**Powered ankle trainer for home loan**

**Who and why**
- Rehabilitation services lend these machines to patients with foot drop or a healing ankle fracture, then clean, repair and lend them again.
- The machine moves one ankle passively, toes up and toes down, while the patient rests.

**Use**
- Range: 30° toes up and 40° toes down, with the patient seated with the leg forward, or lying in bed. With the calf upright, toes-up work is enough.
- Carries a foot and lower leg of 5 kg, and moves an ankle that resists with 10 N m.
- One full sweep in 12 s or less, with slower speeds to choose from.
- Sessions of 30 minutes, several a day.
- The patient controls it from a cordless remote.

**Fit**
- Feet up to 250 mm long and 110 mm wide; calves up to 120 mm wide.
- Standing upright: at most 400 mm long, 230 mm wide and 500 mm high.
- At most 3.5 kg with the remote.
- Runs from our 24 V medical adapter, plug 5.5 x 2.1 mm, drawing 35 W at most.

**Safety**
- The foot stays where it is if power fails.
- A controller fault must not press the toes against the machine.
- It stays on its feet under the leg.

**Upkeep**
- Dry rooms; wiped down between patients.
- Everything soft that touches the patient can be renewed.
- The drive is exchanged as one unit with hand tools.

**Making**
- 1,200 a year, at a middle price: cost matters, but so do repairs.
- The maker is a small sheet-metal workshop. It has no press tools, and can pay only for simple moulds that open in one line.

---

**1. What the ankle asks of the drive**

I place the 5 kg load 90 mm ahead of the ankle axis and 82 mm below it. As the machine tilts, its arm grows to √(90² + 82²) = 122 mm, so weight takes 49 N x 0.122 m = 6 N m. With the stiff ankle's 10 N m, the drive must give 16 N m anywhere in the 70° range.

**2. Push the heel from behind the calf**

A gearmotor on the ankle axis is the obvious choice. A suitable can is 57 mm long. Outside a 166 mm stand that makes 223 mm before any gearbox, and the limit is 230 mm. It would also drive the tray from one side.

I use a linear actuator along the shin, pinned 90 mm from the ankle axis at the heel and 252 mm above the axis at the top.
- Its lever is 55.5 mm at full toes-up, the worst place, and up to 90 mm elsewhere.
- 16 N m / 0.0555 m = 288 N, so I rate it at 300 N.
- The stroke is 97 mm.

A longer lever would need less thrust, but sets the rod further back and deepens the housing; a shorter one crowds the tendon. At full toes-up the rod's face is 44.5 mm behind the axis. A padded band and its flap keep the tendon off it.

**3. Tilt the calf instead of raising the ankle**

At 40° toes down the toe edge hangs 215 mm below the axis. A fixed upright calf would need the axis 80 mm higher than the 140 mm I have, which makes the machine about 522 mm high. So the calf frame tilts in the stand, about the ankle axis itself.

Sprung index plungers lock it at three angles:
- 0°, upright;
- 40°, seated, where a foot 40° down lies level, 50 mm above the stand's floor;
- 96°, lying, with the housing on the bed.

The 5 mm pins engage 25 mm from the axis. With 49 N at the cradle's height, 241 mm up, the pair takes 49 x 241 / 25 = 472 N. Even one pin alone presses its 2.5 mm sheet with only 38 N/mm². Disc springs at the pivots add about 4.6 N m of friction against at most 2.6 N m from the frame's weight, so that the empty frame doesn't drop when the knobs are pulled. With 5 kg in the cradle it would, as that adds up to 49 N x 0.241 m = 11.8 N m: the tilt needs a stronger brake.

**4. Three nested sheets**

Stand, calf frame and foot tray are each one U of 2.5 mm aluminium 5052. Plates joined by cross members would need more pieces and alignment; one bent sheet holds both pivots. The widths are 166, 151 and 143 mm. The calf frame's wide bends also make the actuator's housing.

Two short pivots leave the ankle free. A sleeve pressed into each calf cheek carries the tray's 12 mm plastic bush. At full torque the rod's 300 N and about 16 / 0.15 = 107 N from the forefoot bear on two bushes: 407 / (2 x 12 x 4) = 4 N/mm².

**5. Lead the thrust into thin sheet**

The heel bracket is 3 mm S355 steel. Its fork spreads into two wings round a padded heel stop. The thrust twists these wings; I estimate 260 N/mm² at the 380 N peak, against a yield of 355, still to be tested. Daily sweeps repeat a thrust of up to 300 N, so fatigue has to be worked out too. A 5 mm aluminium bar under the tray carries the load out to the tray's sides. The top bracket, of 2 mm steel, is held to the back wall by two M5 screws.

**6. Screw, gears and motor**

A motor in line with the screw would lift the lid, now 429 mm up, by its 82 mm can and encoder, to 511 mm. I set it beside the tube, with three spur stages of 19.3:1.
- Screw: Tr12 x 3 in an acetal nut. At a friction of 0.14, 300 N x 5.25 mm x 0.239 = 0.38 N m.
- Motor: 0.38 / (19.3 x 0.85) = 0.023 N m, against 0.035 rated. The current limit is 0.59 A of the rated 0.9 A.
- Speed: 4,000 rpm / 19.3 x 3 mm = 10.4 mm/s, so a sweep takes 9.3 s.
- Holding: the thread's lead slope is 0.091, below that friction, so I fit no brake.
- Bearing: a 608 takes the thrust both ways.

**7. Toes that cannot be driven into the floor**

Upright, the toe would meet the stand's floor at about 13° down. Two Hall switches on the calf cheek watch one magnet in the tray and one in the stand. The motor bridge can drive toes down only while one magnet is seen, whatever the controller does. Upright, that stops the foot at 5° down, 30 mm above the floor. Unlocked, the frame could still tip forward until the toes lay on the stand, so a lug on each calf cheek meets a stud in the stand at 2°. With the foot's own 5° that makes 7°. Limit switches in the tube cut the motor at both ends of the stroke, with hard stops behind them.

**8. Wires and remote**

No wire crosses the ankle, because the magnets need none. The motor lead has a loop by the top pin. The main board hangs under the lid, with enough lead to lift it off while plugged in. Supply current passes through the green switch first, so switching off cuts the motor directly. The remote runs on two AAA cells.

**Making**

- Sheet pieces: laser and press brake (the cradle is rolled), so they need no press tools. Pivot and bush seats are finished in jigs. All but the heel bar are powder-coated.
- Gear plate and cover: milled 6061, since a casting die doesn't suit 1,200 a year.
- Tube: an extrusion, whose die puts the strip's grooves and the nut's guides in at no extra work.
- Gears: turned and hobbed. The 12-tooth pinions are tempered 42CrMo4, because each of their teeth works 2.7 times as often as one of the wheel's.
- Lid and remote shells: moulds opening in one line. The lid's side holes are drilled afterwards, which avoids slides.
- Pads: die-cut, fabric-faced foam with adhesive backs; the Achilles pad is sewn to its band.
- Bought: motor, bearing, bushes, plungers, disc springs, switches, magnets and fasteners.

**Assembly and service**

1. Build the tray with its bar, bracket, sole pad and heel pad.
2. Fit the top bracket, switch, socket, angle board and linings to the calf frame.
3. Hang the tray in the frame on its pivot sleeves and stick on the ankle pads. Set the frame in the stand; fit pivot pins and plungers.
4. Build the actuator, then pin it at top and heel.
5. Fit the cradle, lid with board, Achilles band and straps, then build the remote.

To exchange the actuator, remove lid, cradle and band, unplug two leads and draw two clipped pins.

**Check against the brief**

- Range: met seated and lying. Upright it gives 30° up and only 5° down.
- 5 kg and 10 N m: to be tested. At full toes-up the rated thrust gives 16.7 N m against 16, and the tray's own weight and pivot friction may use up that margin. If they do, the current limit must rise, and the heel bracket be worked out again for the higher peak.
- Sweep: met, 9.3 s at rated speed; the controller can slow the motor.
- Sessions: the motor runs below its rated current; wear of the acetal nut is to be tested.
- Remote: cordless. Its step-up converter, for weak cells, is to be tested on the first boards.
- Foot and calf: met. 278 mm from heel stop to the sole pad's front edge, 126 mm between ankle pads, 133 mm in the calf pad.
- Size: met, 346 x 196 x 443 mm at rest; up to 357 mm long as the foot swings, and 206 mm wide with the knobs pulled.
- Mass: my budget is 2.6 kg, but the pieces add up to nearer 3.0. Either is under 3.5 kg, but the moving rear feet and other parts still to come add to it; to be weighed with them.
- Supply: met. The motor takes 24 V x 0.59 A = 14 W; the electronics and switch lamp add little, and the socket fits the plug.
- Holding without power: to be tested. The thread holds at 0.14 friction, but the 380 N peak, which the same current gives with the best grease, implies only about 0.1. There the gears' drag must help. If the foot creeps in that test, the motor must get a brake that grips without power, at some cost in length.
- Toe guard: met by wiring while the frame is locked, and by the studs when it is tipped forward: 7° is well short of the 13° where the toe lands. Between seated and upright, a foot left 40° down can still touch the stand if the unlocked frame is raised by hand to 27°, since 40 - 27 = 13°. That stays open: a catch must stop the frame short of there until the toes are up; to be tested.
- Standing firm: missed. Seated, I estimate only 0.3 N m in hand, still to be tested. A calf resting in the cradle with no foot in the tray can tip it back, and instructions alone won't prevent that. A stand lengthened by the 400 - 357 = 43 mm left behind the housing would still end 63 mm short of the cradle's upper edge: 5 kg there tips it with 49 N x 0.063 m = 3.1 N m, and I estimate that its own weight holds it with only 28 N x 0.085 m = 2.4 N m. So the frame, as it tilts, must push the rear feet out until 5 kg on the cradle alone can't tip it; the 400 mm limit holds only upright, and how far they must go has to be worked out.
- Cleaning: powder-coated metal wipes down; the plastics and fabric are to be tested with the service's cleaner.
- Soft parts: met. Pads peel off, the Achilles band unscrews and the straps unthread. Sewn round their slots, three of the straps would have to be cut off and resewn, so these close by hook and loop at both ends.
- Drive exchange: met, with hand tools.
- Price: not costed; pieces, moulds and the tube's die have to be priced at 1,200 a year before release.

I still have to work out the moving rear feet, the toe catch and the tilt brake; the model that follows doesn't have them. I won't release it before they are in and the foot has held without power.

design.py (build123d, millimetres) builds the pieces and their assembly, and ends with product, the parts list, where each made piece names the folder of its shop programs. Its other words: bodies: what moves as one, the first standing still; joins: how the copies of a body hold; joints: a tree, each at 0 in the pose drawn; after: joints that move first; holds_by: the pair that keeps a setting, or hand, or load; stops: copies that meet at the end of a range; loops: pins that close a linkage; couples: gears, screws, belts and cables; followers: pushed along until they touch; cables: drawn only; order: each copy with the way it comes from, and how far; show: about six seconds of the product at work; beside: lies by the product; in_place: wound, tied or threaded where it sits; carries: the load of its use; yearly: how many are made in a year; spec: the ratings, loads, sizes and flows of such a product; lead: screwed in along its way; drives: what moves each axis; tools: tool points with their payload. Part 1 of 3:

FILE: design.py
"""Powered ankle trainer: a foot tray, swung by a linear actuator, in a calf frame that tilts on a stand."""
import functools
import math

from build123d import *

# x points to the heel. Side outlines are corners (x, z, radius) about the ankle axis.

AXIS_Z = 140  # ankle axis above the floor
TOES_UP = 3
DORSIFLEXION, PLANTAR_FLEXION = 30, 40
SHEET, BEND_R = 2.5, 2.5
SLOT_L, SLOT_W = 48, 4.5  # for the straps
M2_CLEAR, M3_CLEAR, M4_CLEAR, M5_CLEAR = 2.2, 3.4, 4.5, 5.5

# Stand
STAND_W = 166
STAND_FRONT, STAND_REAR, STAND_BASE = -220, 99, -138
STAND_SIDE = [(STAND_FRONT, STAND_BASE), (STAND_REAR, STAND_BASE), (STAND_REAR, -100, 8), (54, -83, 16), (8, 54, 24), (-92, -87, 190), (-205, -101, 15), (STAND_FRONT, -126, 5)]
STAND_WINDOWS = [[(-72, -87, 2), (-53, -118.5, 3), (-22, -112, 90), (10.5, -112.5, 3), (24, -88, 3), (5, -37, 4), (-18, -37, 4), (-45, -66, 60)],
                 [(23, -126, 5), (61, -126, 5), (61, -107.5, 6), (38, -100, 5)],
                 [(-198, -127.5, 4), (-168, -127.5, 2), (-176.5, -114.5, 4), (-198, -119, 4)]]
GILLS, GILL_W, GILL_ANGLE, GILL_Z = [(-143, 15), (-112.5, 25), (-83, 37)], 6, 121, -124.5  # x of the lower end, length
FLOOR_WINDOW, FLOOR_WINDOW_X = (90, 72, 26), -48
FEET = [(x, y) for x in (STAND_FRONT + 16, STAND_REAR - 7) for y in (-70, 70)]

# Calf frame
CALF_W = 151
CALF_IN = CALF_W / 2 - SHEET
BACK_X, BACK_R, BACK_LOW, BACK_TOP = 106, 20, 200, 289
BOSS_R = 34
CALF_SIDE = [(-24, 0), (23, 0), (52.5, BACK_LOW, 39), (BACK_X, BACK_LOW), (BACK_X, BACK_TOP), (38, BACK_TOP, 4), (16, 302.5, 60), (-30, 302.5, 25), (-55, 284, 25), (-53, 204, 200)]
CALF_WINDOW = [(0, 27, 5), (20, 165, 5.5), (-20, 165, 5.5)]
CALF_SLOT, SHIN_SLOT = (-44.5, 243.5, 180), (-29.5, 94, 188)  # x, z, the way that the strap leaves
CRADLE_SCREWS = [(-33.5, 208.5), (-33.5, 275.5)]
LID_SCREW, SWITCH_AT, SOCKET_AT = (34, 279), (47, 255), (47, 227)
SWITCH_HOLE, SOCKET_HOLE = 20, 8.2  # for a 20 mm round rocker and an M8 barrel socket, 5.5 x 2.1
BAND_AT, BAND_PITCH, BAND_HOLE = (10.5, 74, -8.5), 48, 4.2
INDEX_R, INDEX_HOLE = 25, 5.2
# Locked tilts: upright, for toes up only; seated, with the whole range and the toe 50 mm above the stand's floor; and with the housing on the bed.
TILTS = UPRIGHT, SEATED, LYING = 0, 40, 96  # seated, a 5 kg leg leaves an estimated 0.3 N m before the stand tips; a calf alone in the cradle tips it, so the rear feet must still be made to move out
TILT_FORWARD, TILT_LYING = -2, 96.5  # unlocked, it turns until its lugs meet the studs in the stand, or the housing lies on the bed
TILT_STUD, TILT_STUD_L = (16, -35), 10  # one in each side of the stand, flush outside and 1.5 clear of the tray
TILT_LUG = [(1, -25), (1, -39, 2), (12.2, -39, 1), (12.2, -25)]
CRADLE_T, CRADLE_X, CRADLE_FRONT, CRADLE_LOW, CLINCH_HOLE = 1.5, -26.5, -40.5, 196, 5.4
CALF_PAD_T, PAD_T = 5, 3
LINING = [(-49, 194, 3), (-39, 122, 2), (-28, 120, 2), (-21, 68, 2), (-32, 64, 2), (-27.5, 33, 3), (-5.5, 33, 3), (-5.5, 64), (-20, 165, 5.5), (20, 165, 5.5), (12.5, 113, 2),
          (31, 113, 6), (50, 83, 3), (59, 83, 3), (72, 91, 1), (38, 117, 4), (44, 160, 20), (44, 194, 3)]  # its tail is a tab to pull it off by

# Foot tray, drawn level
TRAY_W = 143
TOE_X, HEEL_X, TRAY_BASE = -233, 58, -85
TRAY_FLOOR = TRAY_BASE + SHEET
TRAY_SIDE = [(TOE_X, TRAY_BASE), (HEEL_X, TRAY_BASE), (HEEL_X, -78, 2), (46, -74, 8), (2, 58, 24), (-55, -35, 20), (TOE_X, -65.5, 10)]
FOREFOOT_SLOT, HEEL_SLOT = (-113, -54, 100), (-6.5, -56, 90)
HEEL_BAR, HEEL_BAR_X = (34, 136, 5), 43  # it leads the thrust from the heel bracket to the sides of the tray
BAR_SCREWS = [(x, y) for y in (-58, 58) for x in (36, 51)]
HEEL_STUDS, STUD_D, STUD_L = [(x, s * y) for x, y in ((35, 23), (49, 9)) for s in (-1, 1)], 5, 18  # flush in the heel bracket's web
SOLE, SOLE_STEP, SOLE_RAMP = (TOE_X + 5, 16, 132), 19, 30  # front, rear and width; where its tongue climbs onto that web, and how steeply
ANKLE_PAD = (22, 40, 6)  # a foam ring round each pivot, for the ankle bone

# Pivots and pins
PIVOT_D, PIVOT_PLAY, PIVOT_THREAD, PIVOT_THREAD_L = 8, 0.05, 6, 9
PIVOT_HEAD, PIVOT_HEAD_H, PIVOT_DISH, PIVOT_DISH_H, PIVOT_KEY, PIVOT_KEY_H = 17, 2.5, 11, 0.5, 5, 4
JOURNAL_D, JOURNAL_L, PIVOT_BUSH, PIVOT_BUSH_L = 12, 4.7, 14, 4  # the tray turns on a sleeve that is fast in each cheek of the calf frame
SEAT_D, SEAT_L, SEAT_PRESS, SLEEVE_HEAD, SLEEVE_HEAD_H = 10, 7.3, 0.05, 20, 1.5
SPACER_D, SPACER_T = 22, (STAND_W - CALF_W) / 2 - SHEET
# Two disc springs, each pressed 0.2 from its free height, clamp the stand between washer and spacer with 790 N a side.
# The tilt then drags with about 4.6 N m, and the frame's weight turns it with 2.6 at most.
WASHER, DISC, DISC_FREE, DISC_PRESSED = (8.4, 17, 1.6), (8.2, 16, 0.9), 1.25, 0.2  # DIN 2093 A16
DISC_H = DISC_FREE - DISC_PRESSED
UNDER_HEAD = STAND_W / 2 + WASHER[2] + 2 * DISC_H
PIVOT_SHOULDER = UNDER_HEAD - CALF_IN - SEAT_L  # it is tightened on the sleeve's end
PIN_D, PIN_BUSH, PIN_HEAD, PIN_HEAD_H, PIN_GRIP = 6, 8, 11, 2, 31.5
PIN_GROOVE, PIN_GROOVE_W, PIN_END = 5, 0.75, 2.6  # for an E-clip DIN 6799 5
LOCK_THREAD, LOCK_PITCH, LOCK_THREAD_L, LOCK_TRAVEL, KNOB_D = 8, 0.75, 5, 5, 21  # an index plunger for thin walls each side

# Actuator brackets
# At full toes-up the rod's face is 44.5 from the ankle axis. The heel has then swung forward, and the tendon runs from it to its band, about 35 from the axis.
ROD_X, ROD_PIN_Z = 78, -45
TOP_PIN_Z = 252
FORK_T, FORK_R, FORK_W, EAR_R = 2, 2, 28.5, 8
HEEL_T, HEEL_BEND_R, KNEE_RELIEF = 3, 3, 3  # the thrust twists the heel bracket's wings, so its sheet is thicker and the corner under each knee is round
HEEL_W, HEEL_BEND = FORK_W + 2 * (HEEL_T - FORK_T), HEEL_BEND_R + HEEL_T
KNEE_LOW = TRAY_FLOOR + HEEL_BEND + KNEE_RELIEF
HEEL_TIP = [(74, KNEE_LOW, 2), (91, -39.5, 3), (78.5, -32.5, 1.5)]
KNEE_X, KNEE_TOP, SPLAY = 65, -46, 45  # ahead of the rod the fork's cheeks spread into two wings, round the heel
WING_L, WING_TOP, WEB_FRONT = 28, -59.5, 27
HEEL_R, HEEL_PAD_T, HEEL_PAD_H = 32, 8, 33  # the pad stands over the wings' edges, and stops the heel 50 behind the ankle axis
TOP_FORK, TOP_SCREWS, TOP_RIB, TOP_CLINCH_HOLE = (218, 273), (226, 264), 7, 6.4  # its ribs and clinch nuts clear the gear case as it swings, and the lid rests on its top edge

# Actuator: heights from the ankle axis, x and y from the screw
ROD_D, ROD_BORE, ROD_END, ROD_TOP, ROD_BORE_L = 22, 17, ROD_PIN_Z - 9, 105, 136
TUBE_W, TUBE_NEAR, TUBE_R, TUBE_WALL, TUBE_LOW, TUBE_TOP = 28, -26, 4, 1.4, 42, 206
TUBE_IN = TUBE_W / 2 - TUBE_WALL
SIDE_SCREW_X, SIDE_SCREW_LOW, SIDE_SCREW_TOP = 2.5, 47, 197
CAP_H, CAP_SPIGOT, CAP_BORE, CAP_WALL, CAP_RIB, CAP_DRAFT = 11, 10, 22.2, 2.4, 4, 0.6
WIPER_GROOVE, WIPER_W, WIPER_Z = 23.6, 1.3, -8  # an O-ring 22 x 1, squeezed by a fifth
FIT = 0.2  # a side, between the tube and what slides or plugs into it
NUT_FLANGE, NUT_SPIGOT, NUT_THREAD, NUT_CAM, NUT_SINK = 12, 12, 18, -13.6, 9.6
NUT_CONE, NUT_CONE_ANGLE = 23, 25  # it leads the flange into the tube
RAMP_L, RAMP_ANGLE = 5.5, 30  # each ramp presses its switch on until it opens, whatever the play
NUT_PIN, NUT_PIN_L, NUT_PIN_Z = 2, 4, -6  # it keeps the nut square to the eye of the rod
SCREW_D, LEAD, SCREW_ROOT, RELIEF_W = 12, 3, 8.5, 6  # Tr12 x 3, ISO 2904; screw and gears run in synthetic grease, NLGI 2
OVERRUN = 3  # past each limit switch the nut meets a hard stop: the screw's shoulder, or the washer on its end
STOP_WASHER, STOP_SCREW, STOP_TAP, STOP_DRILL = (5.3, 15, 1), 5, 11, 13
NUT_BORE, NUT_ROOT, FLANK, NUT_FLAT, SCREW_FLAT = 9, 12.5, 15, 0.96, 1.1  # the flats at the roots leave 0.14 of end play
PLATE_T, PLATE_W, PLATE_R, SPIGOT_H, TONGUE_W, SCREW_CLEAR = 12, 32, 18.5, 13, 15.4, 17
PLATE_TOP = TUBE_TOP + PLATE_T
BEARING_BORE, BEARING_D, BEARING_W, BEARING_Z = 8, 22, 7, TUBE_TOP + 2  # 608
CLIP_GROOVE, CLIP_GROOVE_W = 23, 1.1  # DIN 472
SQUARE, SQUARE_TOP, SCREW_TOP = 6, 222, 229
GASKET_T, GASKET_SQUEEZE, COVER_H, ROOM_H, ROOM_R, ROOM_END = 0.5, 0.1, 22.6, 17.6, 13, 37
COVER_Z = PLATE_TOP + GASKET_T - GASKET_SQUEEZE
LUG = (16, ROD_D, 3)
COVER_SCREWS, COVER_SINK, SINK_D = [(s * x, y) for x, y in ((11, -15.5), (10.5, 52.5)) for s in (-1, 1)], 4.5, 6
COVER_TAP, COVER_DRILL, SIDE_TAP, SIDE_DRILL, LEAD_IN = 7.8, 9.8, 5.5, 7.5, 0.4
LEAD_NOTCH, LEAD_NOTCH_D, LEAD_MOUTH, LEAD_BUSH = (-9, -23.4), 4.2, 3, (2.5, 4.4, 6)  # the limit lead is laid in from the side, and its bush grips it
MOTOR_D, MOTOR_L, MOTOR_CAP, MOTOR_BOSS, MOTOR_SHAFT, MOTOR_SCREWS, MOTOR_SINK = 35.8, 57, 25, 13, 3.175, 12.5, 7
MOTOR_LEAD, LEAD_WAY, TIE_Z = 4, 50, 197  # the lead runs up in the housing's far corner, clear of the back wall
MOTOR_RPM, THRUST, PEAK_THRUST = 4000, 300, 380  # the peak is that of the best-greased screw at the bridge's current limit

# Gear train: module, teeth, profile shift
MOTOR_PINION, FIRST_WHEEL = (0.5, 14, 0.35), (0.5, 38, -0.35)
PINION, WHEEL = (0.7, 12, 0.35), (0.7, 32, -0.35)
BACKLASH, FACE, CLUSTER_TURN = 0.05, 5, 45
GEAR_PIN, GEAR_PIN_L, GEAR_PIN_Z, GEAR_BORE, GEAR_BUSH_L, BUSH_SINK = 3, 28, 211, 4.5, 3, 0.5  # each cluster runs on two wrapped bushes, in an H7 bore
PIN_REAM, PIN_REAM_L, PIN_DRILL, PIN_DRILL_L = 2.98, 7.5, 2.85, 8.5
HUB_D, HUB_FLAT, HUB_L, PINION_FACE, PINION_NOSE, END_PLAY = 7, 3, 6, 11, 0.6, 0.2
HUB_RELIEF, HUB_RELIEF_W = 6.7, 0.5  # so that the wheel seats on the shoulder
OUTPUT_HUB, OUTPUT_HUB_L, MOTOR_PINION_L, MOTOR_FLAT, BOND = 11, 4, 6, 1.2, 0.02
PIN_SEAT, PIN_SEAT_H, LUG_TOP = 3.1, GEAR_PIN_Z + GEAR_PIN_L + 0.5 - COVER_Z, TOP_PIN_Z + EAR_R - COVER_Z
SECOND_Y = WHEEL[0] * (WHEEL[1] + PINION[1]) / 2
FIRST_Y = 2 * SECOND_Y
MOTOR_Y = FIRST_Y + FIRST_WHEEL[0] * (FIRST_WHEEL[1] + MOTOR_PINION[1]) / 2
RATIO = FIRST_WHEEL[1] / MOTOR_PINION[1] * (WHEEL[1] / PINION[1]) ** 2

# Straps
STRAP_T, STRAP_W, LAYER = 1.5, 42, 1.6
LOOP_R, LOOP_U = 2.25, 3  # centre line round the bar beside a slot
HEEL_SKEW, BAND_W, BAND_SAG, BAND_R = 13, 58, 26, 55
BAND_PAD_W, BAND_PAD_TOP = 50, 25
FLAP_END, FLAP_R, FLAP_BEND = -35, 15, 20  # the band's pad hangs down to the heel, between the tendon and the rod with its cap

# Lid and boards
LID_T, LID_H, LID_PLAY, LID_FRONT, LID_PAD, INSERT_HOLE, DRAFT = 2.4, 16, 0.3, 26, 4.2, 5, 1
LIP_W, LIP_REACH, LIP_ANGLE = 16, 2.5, 35  # two lips rest on the cradle's edge, and stand over it for a fingernail
CRADLE_TOP = BACK_TOP - LID_T
BOARD, BOARD_X, BOARD_Z, BOARD_HOLE = (46, 108, 1.6), 75, 281, 2.7
BOARD_SCREWS = [(x, y) for x in (-18.5, 18.5) for y in (-49.5, 49.5)]
PLUGS = {"Power": (3, -10, 41), "Limit": (2, 9, 41), "Motor": (6, 0, -41), "Angle": (4, 0, -49)}  # ways and place on the board; JST XH, pitch 2.5
PLUG_PITCH, PLUG_H = 2.5, 9.8
STRIP_W, STRIP_T, STRIP_Y = 24.8, 1, -20.7
STRIP_LOW, STRIP_TOP, STRIP_TAPER = 54, TUBE_TOP - SPIGOT_H - 0.2, (8, 2.5)  # its tapered end finds the tube's grooves
TAB_EDGE, TAB_TOP, TAB_STEP, STRIP_SCREW, STRIP_TAP, STRIP_DRILL = -2.7, 204, -0.5, (-5.4, 199), 4, 5  # a tab of it is screwed to a step of the gear plate's spigot
LIMIT_HINGE, LIMIT_TRIP, LIMIT_PINS, LIMIT_PIN_HOLE, LIMIT_LEAD = (-5.4, 6.8), 0.7, (-5.08, 0, 5.08), 1.4, (LEAD_NOTCH[0], STRIP_TOP - 7)
LIMIT_X, LIMIT_WAYS = 5.5, (-1, 1)  # the switches stand aside, 1.1 clear of the rod; the tips of both levers point to the nut

# Angle board, on the far cheek of the calf frame: two Hall switches, each with a bar magnet
# The rod is drawn in only while one of them sees its magnet. Upright, that ends 5 degrees toes down, 30 mm above the stand's floor.
# While neither answers, the controller lifts the toes by 15 degrees at most, and then stops with a fault.
ANGLE_BOARD, ANGLE_BOARD_R, ANGLE_BOARD_WAY, ANGLE_SCREWS = (19, 20, 1.2), 22, 205, [(-5.5, -6.3), (5.5, -6.3)]  # x points away from the axis, y upward
TOE_SENSOR_R, TOE_MAGNET_AT = 28, 19  # in the tray; it is seen to 24 degrees either side of that angle of the ankle, and its edge is the controller's zero
TILT_SENSOR_R, TILT_MAGNET_AT = 17, (SEATED + LYING) / 2  # in the stand; it is seen to 34 degrees either side of that tilt, with 32 mT at both locks against the 12 that the switch may need
MAGNET, MAGNET_PLAY = (5, 15, 2), 0.1  # the marked north face of each looks outward, along +y, so that a south pole lies before the switches' marked faces
ANGLE_PADS_Y, ANGLE_SLOT = 7.5, (-16, 43, 7, 15)  # the slot passes the lead's plug, and the lining covers it

# Remote, with x toward its window
REMOTE_L, REMOTE_W, REMOTE_H, REMOTE_R, REMOTE_EDGE, REMOTE_WALL, REMOTE_SPLIT = 158, 42, 17, 7, 3.4, 2.3, 7
WINDOW_X, DOOR_X, SEAM, REBATE, REBATE_H, SHUT_OFF = 42, -26, 0.1, 1.1, 1.4, 3
KEY_ROWS, KEY_L, KEY_W, KEY_PROUD, KEY_PLAY, KEY_SWITCH_Y = [29 - 13.5 * k for k in range(4)], 31, 10, 0.8, 0.25, 8
POST_D, PILOT, SCREW_HOLE, HEAD_SINK, HEAD_SINK_H = 4.6, 1.7, 2.4, 4.6, 1.9  # for ST2.2 screws
CASE_SCREWS = [(x, y) for x in (-52, -21, 38, 62) for y in (-15.2, 15.2)]
REMOTE_BOARD, REMOTE_BOARD_X, REMOTE_BOARD_Z, REMOTE_POSTS = (97, 25, 1.2), 25, 10.2, (-20.3, 39.5)
KEY_WEB, KEY_WEB_T, KEY_RIB = 1, 0.4, 1.1  # each bar rocks on a rib, and stands 0.25 above its two switches
MAT_T, HOLDER, HOLDER_X, CELL_PITCH, CELL_PADS = 1, (52, 24.5, 12), -49.6, 11.5, (-19.5, 8)
DIGIT_X, DIGIT_Y, DIGIT_H, DIGIT_W = 51, 5.5, 12, 6
MAT_Z = REMOTE_H - REMOTE_WALL - MAT_T
REMOTE_AT = (250, -150, 122)

UP, DOWN = (Align.CENTER, Align.CENTER, Align.MIN), (Align.CENTER, Align.CENTER, Align.MAX)


def turned(x, z, angle):
    """A point of the side view, turned about the ankle axis; positive lifts the heel."""
    a = math.radians(angle)
    return x * math.cos(a) - z * math.sin(a), x * math.sin(a) + z * math.cos(a)


def on_band(behind, above):
    """A point of the side view, from the middle between the Achilles band's screws."""
    x, z = turned(behind, above, BAND_AT[2])
    return BAND_AT[0] + x, BAND_AT[1] + z


def stroke_at(toes_up):
    """How far the rod is out from where it stands, at that angle of the ankle."""
    x, z = turned(ROD_X, ROD_PIN_Z, TOES_UP - toes_up)
    return math.hypot(x - ROD_X, z - TOP_PIN_Z) - (TOP_PIN_Z - ROD_PIN_Z)


STROKE_IN, STROKE_OUT = stroke_at(-PLANTAR_FLEXION), stroke_at(DORSIFLEXION)
HEEL_PIN = turned(ROD_X, ROD_PIN_Z, TOES_UP)
LIMITS_Z = (round(ROD_TOP + NUT_FLANGE - STROKE_IN + LIMIT_TRIP, 1), round(ROD_TOP - STROKE_OUT - LIMIT_TRIP, 1))
SCREW_LOW, SCREW_SHOULDER = round(ROD_TOP - NUT_SPIGOT - STROKE_OUT - OVERRUN), round(ROD_TOP + NUT_FLANGE - STROKE_IN + OVERRUN)
SCREW_RELIEF = (SCREW_SHOULDER - RELIEF_W, SCREW_SHOULDER)
RAMP_H = RAMP_L * math.tan(math.radians(RAMP_ANGLE))
BAND_SCREWS = [on_band(0, s * BAND_PITCH / 2) for s in (-1, 1)]
INDEX_HOLES = [turned(0, -INDEX_R, a) for a in TILTS]
ANGLE_HOLES = [turned(ANGLE_BOARD_R + x, -y, ANGLE_BOARD_WAY) for x, y in ANGLE_SCREWS]
TOE_MAGNET, TILT_MAGNET = (TOE_SENSOR_R - 1, ANGLE_BOARD_WAY + TOE_MAGNET_AT), (TILT_SENSOR_R - 1, ANGLE_BOARD_WAY - TILT_MAGNET_AT)  # radius and angle


def rounded(corners):
    """An outline through corners (x, y), or (x, y, radius)."""
    with BuildSketch() as outline:
        Polygon(*[c[:2] for c in corners], align=None)
        for x, y, *radius in corners:
            if radius:
                fillet(outline.vertices().sort_by_distance((x, y, 0))[0], radius[0])
    return outline.sketch


def channel(width, depth, thickness, radius):
    """The section of a U, open toward +y, the outside of its web on y = 0."""
    half, inner = width / 2, width / 2 - thickness
    return rounded([(-half, 0, radius + thickness), (half, 0, radius + thickness), (half, depth), (inner, depth), (inner, thickness, radius), (-inner, thickness, radius), (-inner, depth), (-half, depth)])


def strap_slots(*places):
    with BuildSketch() as slots:
        for x, z, way in places:
            with Locations((x, z)):
                RectangleRounded(SLOT_W, SLOT_L, SLOT_W / 3, rotation=way)
    return slots.sketch


def magnet_slot(radius, angle):
    with BuildSketch() as slot:
        with Locations(turned(radius, 0, angle)):
            Rectangle(MAGNET[0] + 2 * MAGNET_PLAY, MAGNET[1] + 2 * MAGNET_PLAY, rotation=angle)
    return slot.sketch


def ear(corners, eye):
    """A fork's cheek: from the last corner round the eye to the first."""
    def tangent(corner, side):
        a = math.atan2(corner[1] - eye[1], corner[0] - eye[0]) + side * math.acos(EAR_R / math.dist(corner[:2], eye))
        return eye[0] + EAR_R * math.cos(a), eye[1] + EAR_R * math.sin(a)
    with BuildSketch() as cheek:
        add(rounded([*corners, tangent(corners[-1], 1), tangent(corners[0], -1)]))
        with Locations(eye):
            Circle(EAR_R)
            Circle(PIN_BUSH / 2, mode=Mode.SUBTRACT)  # H7, for the pin's bush
    return cheek.sketch


# ---------------------------------------------------------------- frame

def stand_side():
    with BuildSketch() as side:
        add(rounded(STAND_SIDE))
        for window in STAND_WINDOWS:
            add(rounded(window), mode=Mode.SUBTRACT)
        for x, length in GILLS:
            dx, dz = turned(length / 2, 0, GILL_ANGLE)
            with Locations((x + dx, GILL_Z + dz)):
                SlotCenterToCenter(length, GILL_W, rotation=GILL_ANGLE, mode=Mode.SUBTRACT)
        Circle(PIVOT_D / 2, mode=Mode.SUBTRACT)
        with Locations(INDEX_HOLES[0]):
            Circle(LOCK_THREAD / 2, mode=Mode.SUBTRACT)
        with Locations(TILT_STUD):
            Circle(STUD_D / 2, mode=Mode.SUBTRACT)
    return side.sketch


def make_stand():
    with BuildPart() as stand:
        with BuildSketch(Plane.YZ.offset(STAND_FRONT)):
            with Locations((0, STAND_BASE)):
                add(channel(STAND_W, 180, SHEET, BEND_R))
        extrude(amount=STAND_REAR - STAND_FRONT)
        extrude(Plane.XZ * stand_side(), STAND_W, both=True, mode=Mode.INTERSECT)
        with BuildSketch(Plane.XY.offset(STAND_BASE)):
            with Locations((FLOOR_WINDOW_X, 0)):
                RectangleRounded(*FLOOR_WINDOW)
        extrude(amount=SHEET, mode=Mode.SUBTRACT)
        extrude(Plane.XZ * magnet_slot(*TILT_MAGNET), STAND_W, dir=(0, 1, 0), mode=Mode.SUBTRACT)
    return stand.part


def calf_side():
    with BuildSketch() as side:
        add(rounded(CALF_SIDE))
        Circle(BOSS_R)
        fillet([v for v in side.vertices() if abs(math.hypot(v.X, v.Y) - BOSS_R) < 0.01 and v.Y > 10], 3)
        add(rounded(TILT_LUG))
        add(rounded(CALF_WINDOW), mode=Mode.SUBTRACT)
        add(strap_slots(CALF_SLOT, SHIN_SLOT), mode=Mode.SUBTRACT)
        for places, d in (([(0, 0)], SEAT_D), (INDEX_HOLES, INDEX_HOLE), ([*CRADLE_SCREWS, LID_SCREW], M4_CLEAR), (BAND_SCREWS, BAND_HOLE)):
            with Locations(*places):
                Circle(d / 2, mode=Mode.SUBTRACT)
    return side.sketch


def make_calf_frame():
    with BuildPart() as frame:
        with BuildSketch(Plane.XY.offset(-40)):
            with Locations(Location((BACK_X, 0), 90)):
                add(channel(CALF_W, 170, SHEET, BACK_R - SHEET))
        extrude(amount=350)
        extrude(Plane.XZ * calf_side(), CALF_W, both=True, mode=Mode.INTERSECT)
        with BuildSketch(Plane.XZ):
            with Locations(SWITCH_AT):
                Circle(SWITCH_HOLE / 2)
            with Locations(SOCKET_AT):
                Circle(SOCKET_HOLE / 2)
        extrude(amount=CALF_W, mode=Mode.SUBTRACT)
        with BuildSketch(Plane.XZ):
            with Locations(*ANGLE_HOLES):
                Circle(1)  # M2
            with Locations(ANGLE_SLOT[:2]):
                RectangleRounded(*ANGLE_SLOT[2:], 2)
        extrude(amount=-CALF_W, mode=Mode.SUBTRACT)
        with BuildSketch(Plane.YZ.offset(BACK_X)):
            with Locations(*[(0, z) for z in TOP_SCREWS]):
                Circle(M5_CLEAR / 2)
        extrude(amount=-SHEET, mode=Mode.SUBTRACT)
    return frame.part


def tray_side():
    with BuildSketch() as side:
        add(rounded(TRAY_SIDE))
        add(strap_slots(FOREFOOT_SLOT, HEEL_SLOT), mode=Mode.SUBTRACT)
        Circle(PIVOT_BUSH / 2, mode=Mode.SUBTRACT)  # H7
    return side.sketch


def make_foot_tray():
    with BuildPart() as tray:
        with BuildSketch(Plane.YZ.offset(TOE_X)):
            with Locations((0, TRAY_BASE)):
                add(channel(TRAY_W, 120, SHEET, BEND_R))
        extrude(amount=HEEL_X - TOE_X)
        extrude(Plane.XZ * tray_side(), TRAY_W, both=True, mode=Mode.INTERSECT)
        with Locations(*[(x, y, TRAY_FLOOR) for x, y in BAR_SCREWS + HEEL_STUDS]):
            Hole(M5_CLEAR / 2, SHEET)
        extrude(Plane.XZ * magnet_slot(*TOE_MAGNET), TRAY_W, dir=(0, 1, 0), mode=Mode.SUBTRACT)
    return tray.part


def make_heel_bar():
    with BuildPart() as bar:
        with BuildSketch():
            with Locations((HEEL_BAR_X, 0)):
                RectangleRounded(*HEEL_BAR[:2], 5)
            with Locations(*BAR_SCREWS, *HEEL_STUDS):
                Circle(M5_CLEAR / 2, mode=Mode.SUBTRACT)
        extrude(amount=HEEL_BAR[2])
    return bar.part


KNEE = (KNEE_X, -HEEL_W / 2 - HEEL_BEND_R)  # the centre of the near one's bend


def on_wing(along, inward):
    """A point of the plan: along the near wing from its knee, and inward of its outer face."""
    x, y = turned(-along, HEEL_BEND_R + inward, SPLAY)
    return KNEE[0] + x, KNEE[1] + y


def heel_ear():
    with BuildSketch() as cheek:
        add(rounded([(KNEE_X, KNEE_LOW), *HEEL_TIP, (KNEE_X, KNEE_TOP)]))
        with Locations(HEEL_PIN):
            Circle(PIN_BUSH / 2, mode=Mode.SUBTRACT)  # H7, for the pin's bush
    return cheek.sketch


def heel_wing():
    """x runs forward along it."""
    foot = TRAY_FLOOR + HEEL_BEND
    with BuildSketch() as wing:
        add(rounded([(0, foot), (WING_L, foot), (WING_L, WING_TOP, 6), (0, KNEE_TOP)]))
        with Locations((0, foot)):
            Circle(KNEE_RELIEF, mode=Mode.SUBTRACT)
    return wing.sketch


WEB_CORNERS = [on_wing(along, HEEL_BEND) for along in (WING_L, KNEE_RELIEF)]


def both_sides(near):
    return near + [(x, -y, *rest) for x, y, *rest in near[::-1]]


def heel_web():
    with BuildSketch() as web:
        add(rounded(both_sides([(WEB_FRONT, WEB_CORNERS[0][1], 3), *WEB_CORNERS])))
        with Locations(*HEEL_STUDS):
            Circle(STUD_D / 2, mode=Mode.SUBTRACT)
    return web.sketch


def make_heel_bracket():
    forward, inward = (*turned(-1, 0, SPLAY), 0), (*turned(0, 1, SPLAY), 0)
    with BuildPart() as bracket:
        extrude(Plane.XZ.offset(HEEL_W / 2) * heel_ear(), HEEL_T, dir=(0, 1, 0))
        with BuildSketch(Plane.YZ.offset(KNEE_X)):
            with Locations((-HEEL_W / 2, KNEE_LOW)):
                Rectangle(HEEL_T, KNEE_TOP - KNEE_LOW, align=Align.MIN)
        revolve(axis=Axis((*KNEE, 0), (0, 0, 1)), revolution_arc=SPLAY)
        extrude(Plane((*on_wing(0, 0), 0), forward, inward) * heel_wing(), HEEL_T, dir=inward)
        with BuildSketch(Plane((*on_wing(KNEE_RELIEF, 0), TRAY_FLOOR + HEEL_BEND), forward, (0, 0, -1))):
            Rectangle(WING_L - KNEE_RELIEF, HEEL_T, align=Align.MIN)
        revolve(axis=Axis((*on_wing(0, HEEL_BEND), TRAY_FLOOR + HEEL_BEND), forward).reverse(), revolution_arc=90)
        mirror(about=Plane.XZ)
        extrude(Plane.XY.offset(TRAY_FLOOR) * heel_web(), HEEL_T, dir=(0, 0, 1))
    return bracket.part


def top_cheek():
    wall, (low, top) = BACK_X - SHEET, TOP_FORK
    return ear([(wall - TOP_RIB, TOP_PIN_Z - EAR_R, 3), (wall - TOP_RIB, low, 3), (wall, low), (wall, top), (wall - TOP_RIB, top)], (ROD_X, TOP_PIN_Z))


def make_top_bracket():
    with BuildPart() as bracket:
        with BuildSketch(Plane.XY.offset(TOP_FORK[0])):
            with Locations(Location((BACK_X - SHEET, 0), 90)):
                add(channel(FORK_W, 50, FORK_T, FORK_R))
        extrude(amount=TOP_FORK[1] - TOP_FORK[0])
        extrude(Plane.XZ * top_cheek(), FORK_W, both=True, mode=Mode.INTERSECT)
        with BuildSketch(Plane.YZ.offset(BACK_X - SHEET)):
            with Locations(*[(0, z) for z in TOP_SCREWS]):
                Circle(TOP_CLINCH_HOLE / 2)
        extrude(amount=-FORK_T, mode=Mode.SUBTRACT)
    return bracket.part


def cradle_side():
    return rounded([(CRADLE_FRONT, CRADLE_LOW, 4), (BACK_X, CRADLE_LOW), (BACK_X, CRADLE_TOP), (CRADLE_FRONT, CRADLE_TOP, 4)])


def make_calf_cradle():
    with BuildPart() as cradle:
        with BuildSketch(Plane.XY.offset(CRADLE_LOW)):
            with Locations((CRADLE_X - 50, 0)):
                SlotCenterToCenter(100, 2 * CALF_IN)
                SlotCenterToCenter(100, 2 * (CALF_IN - CRADLE_T), mode=Mode.SUBTRACT)
        extrude(amount=CRADLE_TOP - CRADLE_LOW)
        extrude(Plane.XZ * cradle_side(), CALF_W, both=True, mode=Mode.INTERSECT)
        with BuildSketch(Plane.XZ):
            with Locations(*CRADLE_SCREWS):
                Circle(CLINCH_HOLE / 2)
        extrude(amount=CALF_W, both=True, mode=Mode.SUBTRACT)
    return cradle.part


def make_pivot_pin():
    r, tip = (PIVOT_D - PIVOT_PLAY) / 2, -PIVOT_SHOULDER - PIVOT_THREAD_L
    with BuildPart() as pin:
        with BuildSketch(Plane.XZ):
            Polygon((0, tip), (2.3, tip), (3, tip + 0.7), (3, -PIVOT_SHOULDER - 1.5), (2.3, -PIVOT_SHOULDER - 1.5), (2.3, -PIVOT_SHOULDER), (r - 0.3, -PIVOT_SHOULDER), (r, 0.3 - PIVOT_SHOULDER), (r, 0),
                    (PIVOT_HEAD / 2, 0), (PIVOT_HEAD / 2, PIVOT_HEAD_H - 0.8), (PIVOT_HEAD / 2 - 0.8, PIVOT_HEAD_H), (0, PIVOT_HEAD_H), align=None)
        revolve(axis=Axis.Z)
        with Locations((0, 0, PIVOT_HEAD_H)):
            CounterBoreHole(PIVOT_KEY / 2, PIVOT_DISH / 2, PIVOT_DISH_H, PIVOT_KEY_H + 1)
        with BuildSketch(Plane.XY.offset(PIVOT_HEAD_H)):
            RegularPolygon((PIVOT_KEY + 0.04) / 2, 6, major_radius=False)  # for a 5 mm key
        extrude(amount=-PIVOT_KEY_H, mode=Mode.SUBTRACT)
    return pin.part


def make_pivot_sleeve():
    """z = 0 at the shoulder that bears on the inside of the calf frame; its seat is knurled."""
    seat, journal, head, end = (SEAT_D + SEAT_PRESS) / 2, (JOURNAL_D - PIVOT_PLAY) / 2, SLEEVE_HEAD / 2, -JOURNAL_L - SLEEVE_HEAD_H
    with BuildPart() as sleeve:
        with BuildSketch(Plane.XZ):
            Polygon((0, end), (head - 1, end), (head, end + 1), (head, -JOURNAL_L), (journal, -JOURNAL_L), (journal, -0.3), (journal - 0.3, 0), (seat, 0), (seat, SEAT_L - 0.5), (seat - 0.5, SEAT_L), (0, SEAT_L), align=None)
        revolve(axis=Axis.Z)
        Hole(PIVOT_THREAD / 2)  # M6
    return sleeve.part


def make_pivot_spacer():
    with BuildPart() as spacer:
        Cylinder(SPACER_D / 2, SPACER_T, align=UP)
        chamfer(spacer.edges().group_by(Axis.Z)[-1], 0.8)  # it leads the frame into the stand
        Hole(SEAT_D / 2)
    return spacer.part


def make_clevis_pin():
    r, tip = (PIN_D - PIVOT_PLAY) / 2, -PIN_GRIP - PIN_END
    with BuildPart() as pin:
        with BuildSketch(Plane.XZ):
            Polygon((0, tip), (r - 0.5, tip), (r, tip + 0.5), (r, 0), (PIN_HEAD / 2, 0), (PIN_HEAD / 2, PIN_HEAD_H - 1), (PIN_HEAD / 2 - 1, PIN_HEAD_H), (0, PIN_HEAD_H), align=None)
            with Locations((PIN_GROOVE / 2, -PIN_GRIP)):
                Rectangle(r, PIN_GROOVE_W, align=(Align.MIN, Align.MAX), mode=Mode.SUBTRACT)
        revolve(axis=Axis.Z)
    return pin.part


def lid_outline(inset):
    """The lid fills the housing between the cradle, the cheeks and the back."""
    half, back = CALF_IN - inset, BACK_X - SHEET - inset
    with BuildSketch() as outline:
        add(rounded([(LID_FRONT + inset, -half), (back, -half, BACK_R - SHEET - inset), (back, half, BACK_R - SHEET - inset), (LID_FRONT + inset, half)]))
        with Locations((CRADLE_X, 0)):
            Circle(CALF_IN + inset, mode=Mode.SUBTRACT)
        fillet(outline.vertices().group_by(Axis.X)[0], 4.2 - inset)
    return outline.sketch


def lid_lips(grow=0):
    with BuildSketch() as lips:
        with Locations((CRADLE_X, 0)):
            with PolarLocations(CALF_IN - LIP_REACH + 5, 2, -LIP_ANGLE, 4 * LIP_ANGLE):
                RectangleRounded(10 + 2 * grow, LIP_W + 2 * grow, 1 + grow)
    return lips.sketch


def lid_room():
    """The skirt is open under each lip, so that the core draws."""
    with BuildPart() as room:
        extrude(Plane.XY.offset(BACK_TOP - LID_H) * lid_outline(LID_PLAY + LID_T), LID_H - LID_T, taper=DRAFT)
        extrude(Plane.XY.offset(BACK_TOP - LID_H) * lid_lips((LID_H - LID_T) * math.tan(math.radians(SHUT_OFF))), LID_H - LID_T, taper=SHUT_OFF)
    return room.part


def lid_moulding():
    ceiling = BACK_TOP - LID_T
    with BuildPart() as lid:
        extrude(Plane.XY.offset(BACK_TOP - LID_H) * lid_outline(LID_PLAY), LID_H, taper=DRAFT)
        extrude(Plane.XY.offset(ceiling) * lid_lips(), LID_T, taper=DRAFT)
        add(lid_room(), mode=Mode.SUBTRACT)
        with BuildSketch(Plane.XY.offset(ceiling)):  # pads for the inserts
            with Locations(*[(LID_SCREW[0] + 0.5, s * (CALF_IN - LID_PLAY - LID_T - 0.3)) for s in (-1, 1)]):
                Rectangle(13, 2 * (LID_PAD - LID_T))
        extrude(amount=LID_T - LID_H, taper=DRAFT)
        with Locations(*[(BOARD_X + x, y, BOARD_Z) for x, y in BOARD_SCREWS]):
            Cone(POST_D / 2, POST_D / 2 + 0.1, ceiling - BOARD_Z, align=UP)
            Cylinder(PILOT / 2, ceiling - BOARD_Z, align=UP, mode=Mode.SUBTRACT)
    return lid.part


def make_housing_lid():
    with BuildPart() as lid:
        add(lid_moulding())
        with Locations(*[Location((LID_SCREW[0], s * CALF_IN, LID_SCREW[1]), (-90 * s, 0, 0)) for s in (-1, 1)]):
            Hole(INSERT_HOLE / 2, 2 * LID_PAD)
    return lid.part


# ---------------------------------------------------------------- pads and straps

def runs(wheels):
    """Webbing that runs from the first of wheels (u, v, radius; negative for a right turn) to the last: the heading of each straight."""
    return [math.atan2(b[1] - a[1], b[0] - a[0]) - math.asin((b[2] - a[2]) / math.dist(a[:2], b[:2])) for a, b in zip(wheels, wheels[1:])]


def wrap(wheel, before, after):
    way = math.copysign(1, wheel[2])
    return way * ((way * (after - before)) % math.tau)


def on_wheel(wheel, heading, right=0):
    return wheel[0] + (wheel[2] + right) * math.sin(heading), wheel[1] - (wheel[2] + right) * math.cos(heading)


def webbing(wheels, thickness, width, skew=0):
    """A strip along those wheels, its width along z; skew leans it out of its plane."""
    ways, faces = runs(wheels), (-thickness / 2, thickness / 2)
    with BuildPart() as strip:
        with BuildSketch():
            with BuildLine():
                for right in faces:
                    for a, b, way in zip(wheels, wheels[1:], ways):
                        Line(on_wheel(a, way, right), on_wheel(b, way, right))
                    for wheel, before, after in zip(wheels[1:], ways, ways[1:]):
                        ThreePointArc(*[on_wheel(wheel, before + part * wrap(wheel, before, after), right) for part in (0, 0.5, 1)])
                for end in (0, -1):
                    Line(*[on_wheel(wheels[end], ways[end], right) for right in faces])
            make_face()
        extrude(amount=width if skew else width / 2, both=True)
        if skew:
            with Locations(Rot(0, -skew, 0)):
                Box(300, 300, width * math.cos(math.radians(skew)), mode=Mode.INTERSECT)
    return strip.part


def strap_way(wall, edge, rise, crown, tail=None):
    """Back under itself from the near bar, across, and back over itself from the far bar; both ends close hook on loop."""
    corner, top = 13, (rise - crown, 0)
    near, far = (edge, corner - wall - LOOP_R), (edge, wall - LOOP_R - corner)
    return [(*top, LAYER - crown), (*near, 2 * LOOP_R - corner), (LOOP_U, -wall, LOOP_R), (*near, corner), (*top, crown), (*far, corner),
            (LOOP_U, wall, -LOOP_R), (*far, -corner - 2 * LOOP_R), (*top, -crown - LAYER), *(tail or [(*near, -corner - LAYER)])]


CALF_WALL, TRAY_WALL = (CALF_W - SHEET) / 2, (TRAY_W - SHEET) / 2
CALF_STRAP = strap_way(CALF_WALL, 10, 28, 160, [(39.5, -24, 10), (40, -46, 0)])
SHIN_STRAP = strap_way(CALF_WALL, 9, 35, 125)
FOREFOOT_STRAP = strap_way(TRAY_WALL, 14, 39, 110)
INSTEP_R, INSTEP_U, UNDER_HEEL = 70, -20, TRAY_BASE - HEEL_SLOT[1] - 3
HEEL_STRAP = [(45.2, 21, 0), (INSTEP_U, 0, LAYER - INSTEP_R), (10, 12 + LOOP_R - TRAY_WALL, -12), (LOOP_U, -TRAY_WALL, LOOP_R), (-LOOP_U, -TRAY_WALL, -LOOP_R),
              (UNDER_HEEL, 6 - LOOP_R - TRAY_WALL, -6), (UNDER_HEEL, TRAY_WALL + LOOP_R - 6, -6), (-LOOP_U, TRAY_WALL, -LOOP_R), (LOOP_U, TRAY_WALL, LOOP_R),
              (10, TRAY_WALL - LOOP_R - 12, -12), (INSTEP_U, 0, -INSTEP_R), (44.4, -28, 0)]
BAND_LEG, BAND_PAD_U, CALF_PAD_ANGLE = CALF_IN - STRAP_T / 2, BAND_SAG - (STRAP_T + PAD_T) / 2, 176
BAND = both_sides([(-6, -BAND_LEG, 0), (6, 10 - BAND_LEG, 10), (BAND_SAG - BAND_R, -BAND_PAD_W / 2, BAND_R)])
FLAP_ROOT = on_band(BAND_PAD_U + FLAP_BEND, -BAND_W / 2)
BAND_PAD = [(*on_band(BAND_PAD_U, BAND_PAD_TOP), 0), (*FLAP_ROOT, FLAP_BEND), (FLAP_ROOT[0] - FLAP_BEND, FLAP_END, 0)]


def make_calf_strap():
    return webbing(CALF_STRAP, STRAP_T, STRAP_W)


def make_shin_strap():
    return webbing(SHIN_STRAP, STRAP_T, STRAP_W)


def make_forefoot_strap():
    return webbing(FOREFOOT_STRAP, STRAP_T, STRAP_W)


def make_heel_strap():
    return webbing(HEEL_STRAP, STRAP_T, STRAP_W, HEEL_SKEW)


def make_achilles_band():
    with BuildPart() as band:
        add(webbing(BAND, STRAP_T, BAND_W))
        with BuildSketch(Plane.XZ):
            with GridLocations(0, BAND_PITCH, 1, 2):
                Circle(BAND_HOLE / 2)
        extrude(amount=CALF_W, both=True, mode=Mode.SUBTRACT)
    return band.part


def curved_pad(radius, thickness, height, angle):
    """A pad that lies in a hollow of that radius about z, its middle on +x."""
    with BuildPart() as pad:
        with BuildSketch(Plane.XZ.rotated((0, 0, -angle / 2))):
            with Locations((radius - thickness / 2, 0)):
                Rectangle(thickness, height)
        revolve(axis=Axis.Z, revolution_arc=angle)
    return pad.part


def make_achilles_pad():
    with BuildPart() as pad:
        add(webbing(BAND_PAD, PAD_T, BAND_PAD_W))
        fillet(pad.edges().filter_by(Axis.X).group_by(Axis.Y)[0], FLAP_R)
    return pad.part


def make_calf_pad():
    return curved_pad(CALF_IN - CRADLE_T, CALF_PAD_T, CRADLE_TOP - CRADLE_LOW, CALF_PAD_ANGLE)


def make_side_lining():
    with BuildPart() as lining:
        extrude(rounded(LINING), PAD_T, dir=(0, 0, 1))
    return lining.part


SOLE_BEND = 1.5 * PAD_T
SOLE_RUN = (HEEL_T - 2 * SOLE_BEND * (1 - math.cos(math.radians(SOLE_RAMP)))) / math.sin(math.radians(SOLE_RAMP))
SOLE_CLIMB = 2 * SOLE_BEND * math.sin(math.radians(SOLE_RAMP)) + SOLE_RUN * math.cos(math.radians(SOLE_RAMP))


def sole_outline(stretch=0):
    """stretch: how much longer its tongue is when it lies flat."""
    front, rear, width = SOLE
    return rounded(both_sides([(front, -width / 2, 4), (rear, -width / 2, 4), (rear, WEB_CORNERS[0][1], 2), *[(x + stretch, y, 2) for x, y in WEB_CORNERS]]))


def make_sole_pad():
    low, high = PAD_T / 2, PAD_T / 2 + HEEL_T
    with BuildPart() as pad:
        with Locations(Rot(90, 0, 0)):
            add(webbing([(TOE_X, low, 0), (SOLE_STEP, low + SOLE_BEND, SOLE_BEND), (SOLE_STEP + SOLE_CLIMB, high - SOLE_BEND, -SOLE_BEND), (HEEL_X, high, 0)], PAD_T, TRAY_W))
        extrude(sole_outline(), 2 * PAD_T, both=True, mode=Mode.INTERSECT)
    return pad.part


HEEL_PAD_END = on_wing(WING_L, HEEL_T + HEEL_PAD_T / 2)
HEEL_CENTRE = KNEE_X - (HEEL_BEND + HEEL_PAD_T + HEEL_R + KNEE[1] * math.cos(math.radians(SPLAY))) / math.sin(math.radians(SPLAY))
HEEL_PAD = [(*HEEL_PAD_END, 0), (HEEL_CENTRE, 0, HEEL_R + HEEL_PAD_T / 2), (HEEL_PAD_END[0], -HEEL_PAD_END[1], 0)]


def make_heel_pad():  # its ends are stuck to the wings
    return webbing(HEEL_PAD, HEEL_PAD_T, HEEL_PAD_H)


def make_ankle_pad():
    with BuildPart() as pad:
        Cylinder(ANKLE_PAD[1] / 2, ANKLE_PAD[2], align=UP)
        Hole(ANKLE_PAD[0] / 2)
    return pad.part


# ---------------------------------------------------------------- actuator

def mirrored(half):
    return half + [(-x, *rest) for x, *rest in half[::-1]]


TUBE_OUTSIDE = mirrored([(TUBE_W / 2, TUBE_NEAR, TUBE_R), (TUBE_W / 2, TUBE_W / 2, TUBE_R)])
GROOVE_NEAR, GROOVE_FAR, GUIDE = STRIP_Y - STRIP_T - 0.15, STRIP_Y + 0.15, NUT_CAM - FIT
TUBE_INSIDE = mirrored([(11.2, TUBE_NEAR + TUBE_WALL, 1.5), (11.2, GROOVE_NEAR, 0.4), (TUBE_IN, GROOVE_NEAR), (TUBE_IN, GROOVE_FAR), (11.2, GROOVE_FAR, 0.4), (11.2, GROOVE_FAR + TUBE_WALL, 0.4),  # groove for the limit strip
                        (TUBE_IN, GROOVE_FAR + TUBE_WALL, 0.4), (TUBE_IN, GUIDE - TUBE_WALL, 0.4), (9, GUIDE - TUBE_WALL, 0.4), (9, GUIDE, 0.4), (TUBE_IN, GUIDE, 0.4),  # rib that guides the nut
                        (TUBE_IN, TUBE_IN, TUBE_R - TUBE_WALL)])
PLUG_IN, PLUG_NEAR = TUBE_IN - FIT, TUBE_NEAR + TUBE_WALL + 0.05
SPIGOT = [*mirrored([(TONGUE_W / 2, NUT_CAM, 2.1), (PLUG_IN, NUT_CAM, 1), (PLUG_IN, PLUG_IN, 3)]),
          (-TONGUE_W / 2, STRIP_Y, 0.5), (TAB_STEP, STRIP_Y, 2.1), (TAB_STEP, PLUG_NEAR, 0.5), (TONGUE_W / 2, PLUG_NEAR, 1)]


def make_actuator_tube():
    with BuildPart() as tube:
        with BuildSketch():
            add(rounded(TUBE_OUTSIDE))
            add(rounded(TUBE_INSIDE), mode=Mode.SUBTRACT)
        extrude(amount=TUBE_TOP - TUBE_LOW, dir=(0, 0, 1))
        for z, d in ((SIDE_SCREW_LOW, SCREW_HOLE), (SIDE_SCREW_TOP, M3_CLEAR)):
            with Locations(Location((SIDE_SCREW_X, TUBE_NEAR, z - TUBE_LOW), (90, 0, 0))):
                Hole(d / 2, 2 * TUBE_WALL)
    return tube.part


def end_cap_moulding():
    """The cap as it leaves the mould, z = 0 where it meets the tube."""
    ring = CAP_BORE / 2 + CAP_WALL
    with BuildPart() as cap:
        extrude(rounded(TUBE_OUTSIDE), CAP_H, dir=(0, 0, -1), taper=CAP_DRAFT)
        with BuildSketch() as pockets:
            add(rounded(mirrored([(TUBE_W / 2 - CAP_WALL, TUBE_NEAR + CAP_WALL), (TUBE_W / 2 - CAP_WALL, -9.5)])))
            Circle(ring, mode=Mode.SUBTRACT)
            with Locations((SIDE_SCREW_X, 0)):
                Rectangle(CAP_RIB - 0.1, 60, mode=Mode.SUBTRACT)
            fillet(pockets.vertices(), 0.6)
            with Locations((-10.3, 10.3), (10.3, 10.3)):
                Circle(1.3)
        extrude(amount=CAP_WALL - CAP_H, taper=CAP_DRAFT, mode=Mode.SUBTRACT)
        Cone(PLUG_IN + 0.1, PLUG_IN - 0.01, CAP_SPIGOT, align=UP)
        with BuildSketch():
            with Locations((SIDE_SCREW_X, (PLUG_NEAR - 11.5) / 2)):
                Rectangle(CAP_RIB - 0.1, -11.5 - PLUG_NEAR)
        extrude(amount=CAP_SPIGOT, taper=CAP_DRAFT)
        with Locations((0, 0, -CAP_H)):
            Cone(CAP_BORE / 2 - 0.2, CAP_BORE / 2 - 0.45, CAP_H + CAP_SPIGOT, align=UP, mode=Mode.SUBTRACT)
    return cap.part

def make_end_cap():
    with BuildPart() as cap:
        add(end_cap_moulding())
        Cylinder(CAP_BORE / 2, 4 * CAP_H, mode=Mode.SUBTRACT)
        with Locations((0, 0, WIPER_Z)):
            Cylinder(WIPER_GROOVE / 2, WIPER_W, mode=Mode.SUBTRACT)
        with Locations(Location((SIDE_SCREW_X, PLUG_NEAR, SIDE_SCREW_LOW - TUBE_LOW), (90, 0, 0))):
            Hole(PILOT / 2, 9.5)
    return cap.part


def make_rod():
    length = ROD_TOP - ROD_END
    with BuildPart() as rod:
        Cylinder(ROD_D / 2, length, align=UP)
        chamfer(rod.edges().group_by(Axis.Z)[0], 1.5)
        with Locations((0, 0, length)):
            CounterBoreHole(ROD_BORE / 2, NUT_THREAD / 2, NUT_SPIGOT + 2, ROD_BORE_L)  # M18 x 1
        with Locations(Location((0, 0, ROD_PIN_Z - ROD_END), (90, 0, 0))):
            Hole(PIN_D / 2)
        with Locations(Location((ROD_D / 2, 0, length + NUT_PIN_Z), (0, 90, 0))):
            Hole(NUT_PIN / 2, NUT_PIN_L)
    return rod.part


NUT_OUTLINE = mirrored([(PLUG_IN, NUT_CAM, 3), (PLUG_IN, PLUG_IN, 3)])


def thread_turn(root, crest, flat):
    """One right-hand turn of a trapezoidal groove, from +x at z = 0."""
    mouth = crest / 2 + math.copysign(0.3, crest - root)
    half = flat / 2 + abs(mouth - root / 2) * math.tan(math.radians(FLANK))
    with BuildPart() as groove:
        with BuildLine() as path:
            Helix(LEAD, LEAD, SCREW_D / 2)
        with BuildSketch(Plane.XZ):
            Polygon((root / 2, -flat / 2), (mouth, -half), (mouth, half), (root / 2, flat / 2), align=None)
        sweep(path=path.wire(), is_frenet=True)
    return groove.part


def make_drive_nut():
    r, groove = NUT_THREAD / 2, thread_turn(NUT_ROOT, NUT_BORE, NUT_FLAT)
    with BuildPart() as nut:
        extrude(rounded(NUT_OUTLINE), NUT_FLANGE, dir=(0, 0, 1))
        with BuildSketch(Plane.YZ):
            for face, way in ((0, 1), (NUT_FLANGE, -1)):
                Polygon((NUT_CAM, face), (NUT_CAM + RAMP_H, face), (NUT_CAM, face + way * RAMP_L), align=None)
        extrude(amount=TUBE_IN, both=True, mode=Mode.SUBTRACT)
        with BuildSketch(Plane.XZ):
            Polygon((NUT_CONE / 2, 0), (NUT_CONE / 2 + 10, 0), (NUT_CONE / 2 + 10, 10 * math.tan(math.radians(NUT_CONE_ANGLE))), align=None)
        revolve(axis=Axis.Z, mode=Mode.SUBTRACT)
        with BuildSketch(Plane.XZ):
            Polygon((0, 0), (0, -NUT_SPIGOT), (r - 0.7, -NUT_SPIGOT), (r, 0.7 - NUT_SPIGOT), (r, -2), (r - 0.8, -2), (r - 0.8, 0), align=None)
        revolve(axis=Axis.Z)
        with Locations((0, 0, NUT_FLANGE), Location((0, 0, -NUT_SPIGOT), (180, 0, 0))):
            CounterSinkHole(NUT_BORE / 2, NUT_SINK / 2, counter_sink_angle=90)
        with Locations(*[(0, 0, z + LEAD / 2) for z in range(-NUT_SPIGOT - 2 * LEAD, NUT_FLANGE, LEAD)]):
            add(groove, mode=Mode.SUBTRACT)
        with Locations(Location((r, 0, NUT_PIN_Z), (0, 90, 0))):
            Hole(NUT_PIN / 2, r - NUT_BORE / 2 + 1)
    return nut.part


def make_lead_screw():
    r, seat, groove = SCREW_D / 2, BEARING_BORE / 2, thread_turn(SCREW_ROOT, SCREW_D, SCREW_FLAT)
    with BuildPart() as screw:
        with BuildSketch(Plane.XZ):
            Polygon((0, SCREW_LOW), (seat, SCREW_LOW), (r, SCREW_LOW + r - seat), (r, SCREW_RELIEF[0]), (seat, SCREW_RELIEF[0]), (seat, SCREW_RELIEF[1]), (r, SCREW_RELIEF[1]), (r, BEARING_Z), (seat, BEARING_Z),
                    (seat, SQUARE_TOP - 0.3), (seat - 0.3, SQUARE_TOP), (2.3, SQUARE_TOP), (2.3, SQUARE_TOP + 2), (3, SQUARE_TOP + 2), (3, SCREW_TOP - 0.7), (2.3, SCREW_TOP), (0, SCREW_TOP), align=None)
        revolve(axis=Axis.Z)
        with Locations(*[(0, 0, z) for z in range(SCREW_LOW // LEAD * LEAD - LEAD, SCREW_RELIEF[0], LEAD)]):
            add(groove, mode=Mode.SUBTRACT)
        with Locations(Location((0, 0, SCREW_LOW), (180, 0, 0))):
            CounterBoreHole(2.1, STOP_SCREW / 2, STOP_TAP, STOP_DRILL)  # M5
        with BuildSketch(Plane.XY.offset(BEARING_Z + BEARING_W - 0.3)):  # square that drives it
            Circle(r)
            Rectangle(SQUARE, SQUARE, mode=Mode.SUBTRACT)
        extrude(amount=8, mode=Mode.SUBTRACT)
    return screw.part


def case_outline():
    with BuildSketch() as outline:
        add(rounded(mirrored([(PLATE_W / 2, TUBE_NEAR, TUBE_R), (PLATE_W / 2, MOTOR_Y)])))
        with Locations((0, MOTOR_Y)):
            Circle(PLATE_R)
        fillet([v for v in outline.vertices() if abs(abs(v.X) - PLATE_W / 2) < 0.01 and 0 < v.Y < MOTOR_Y], 12)
    return outline.sketch


def gear_room():
    with BuildSketch() as room:
        with Locations((0, ROOM_END / 2)):
            SlotCenterToCenter(ROOM_END, 2 * ROOM_R, rotation=90)
    return room.sketch


def make_gear_plate():
    seat = BEARING_Z - TUBE_TOP
    with BuildPart() as plate:
        extrude(case_outline(), PLATE_T, dir=(0, 0, 1))
        extrude(rounded(SPIGOT), SPIGOT_H, dir=(0, 0, -1))
        chamfer(plate.edges().group_by(Axis.Z)[0], LEAD_IN)
        with Locations((0, 0, PLATE_T)):
            CounterBoreHole(SCREW_CLEAR / 2, BEARING_D / 2, PLATE_T - seat)  # H7
        chamfer(plate.faces().sort_by(Axis.Z)[-1].inner_wires()[0].edges(), LEAD_IN)
        with Locations((0, 0, seat + BEARING_W)):
            Cylinder(CLIP_GROOVE / 2, CLIP_GROOVE_W, align=UP, mode=Mode.SUBTRACT)
        with Locations((0, MOTOR_Y, PLATE_T)):
            Hole((MOTOR_BOSS + 0.1) / 2)
            with GridLocations(2 * MOTOR_SCREWS, 0, 2, 1):
                CounterBoreHole(M3_CLEAR / 2, SINK_D / 2, MOTOR_SINK)
        with Locations((0, SECOND_Y, PLATE_T), (0, FIRST_Y, PLATE_T)):
            CounterBoreHole(PIN_DRILL / 2, PIN_REAM / 2, PIN_REAM_L, PIN_DRILL_L)
        with Locations(*[(x, y, PLATE_T) for x, y in COVER_SCREWS]):
            CounterBoreHole(1.25, 1.5, COVER_TAP, COVER_DRILL)  # M3
        with BuildSketch():
            with Locations((LEAD_NOTCH[0], TUBE_NEAR)):
                Rectangle(LEAD_MOUTH, 2 * (LEAD_NOTCH[1] - TUBE_NEAR))
            with Locations(LEAD_NOTCH):
                Circle(LEAD_NOTCH_D / 2)
        extrude(amount=PLATE_T, mode=Mode.SUBTRACT)
        with Locations(Location((SIDE_SCREW_X, PLUG_NEAR, SIDE_SCREW_TOP - TUBE_TOP), (90, 0, 0))):
            CounterBoreHole(1.25, 1.5, SIDE_TAP, SIDE_DRILL)  # M3
        with Locations(Location((STRIP_SCREW[0], STRIP_Y, STRIP_SCREW[1] - TUBE_TOP), (90, 0, 0))):
            CounterBoreHole(0.8, 1, STRIP_TAP, STRIP_DRILL)  # M2
    return plate.part


def make_gasket():
    with BuildPart() as gasket:
        with BuildSketch():
            add(case_outline())
            add(gear_room(), mode=Mode.SUBTRACT)
            with Locations(*COVER_SCREWS):
                Circle(M3_CLEAR / 2, mode=Mode.SUBTRACT)
        extrude(amount=GASKET_T, dir=(0, 0, 1))
    return gasket.part


def make_gear_cover():
    with BuildPart() as cover:
        extrude(case_outline(), COVER_H, dir=(0, 0, 1))
        with BuildSketch(Plane.XY.offset(COVER_H)):
            RectangleRounded(*LUG)
        extrude(amount=LUG_TOP - COVER_H)
        chamfer(cover.edges().group_by(Axis.Z)[-1], LEAD_IN)
        extrude(gear_room(), ROOM_H, dir=(0, 0, 1), mode=Mode.SUBTRACT)
        with Locations((0, SECOND_Y), (0, FIRST_Y)):
            Cylinder(PIN_SEAT / 2, PIN_SEAT_H, align=UP, mode=Mode.SUBTRACT)
        with Locations(*[(x, y, COVER_H) for x, y in COVER_SCREWS]):
            CounterBoreHole(M3_CLEAR / 2, SINK_D / 2, COVER_SINK)
        with Locations(Location((0, 0, TOP_PIN_Z - COVER_Z), (90, 0, 0))):
            Hole(PIN_D / 2)
    return cover.part


def tip_diameter(gear):
    module, count, shift = gear
    return module * (count + 2 + 2 * shift)
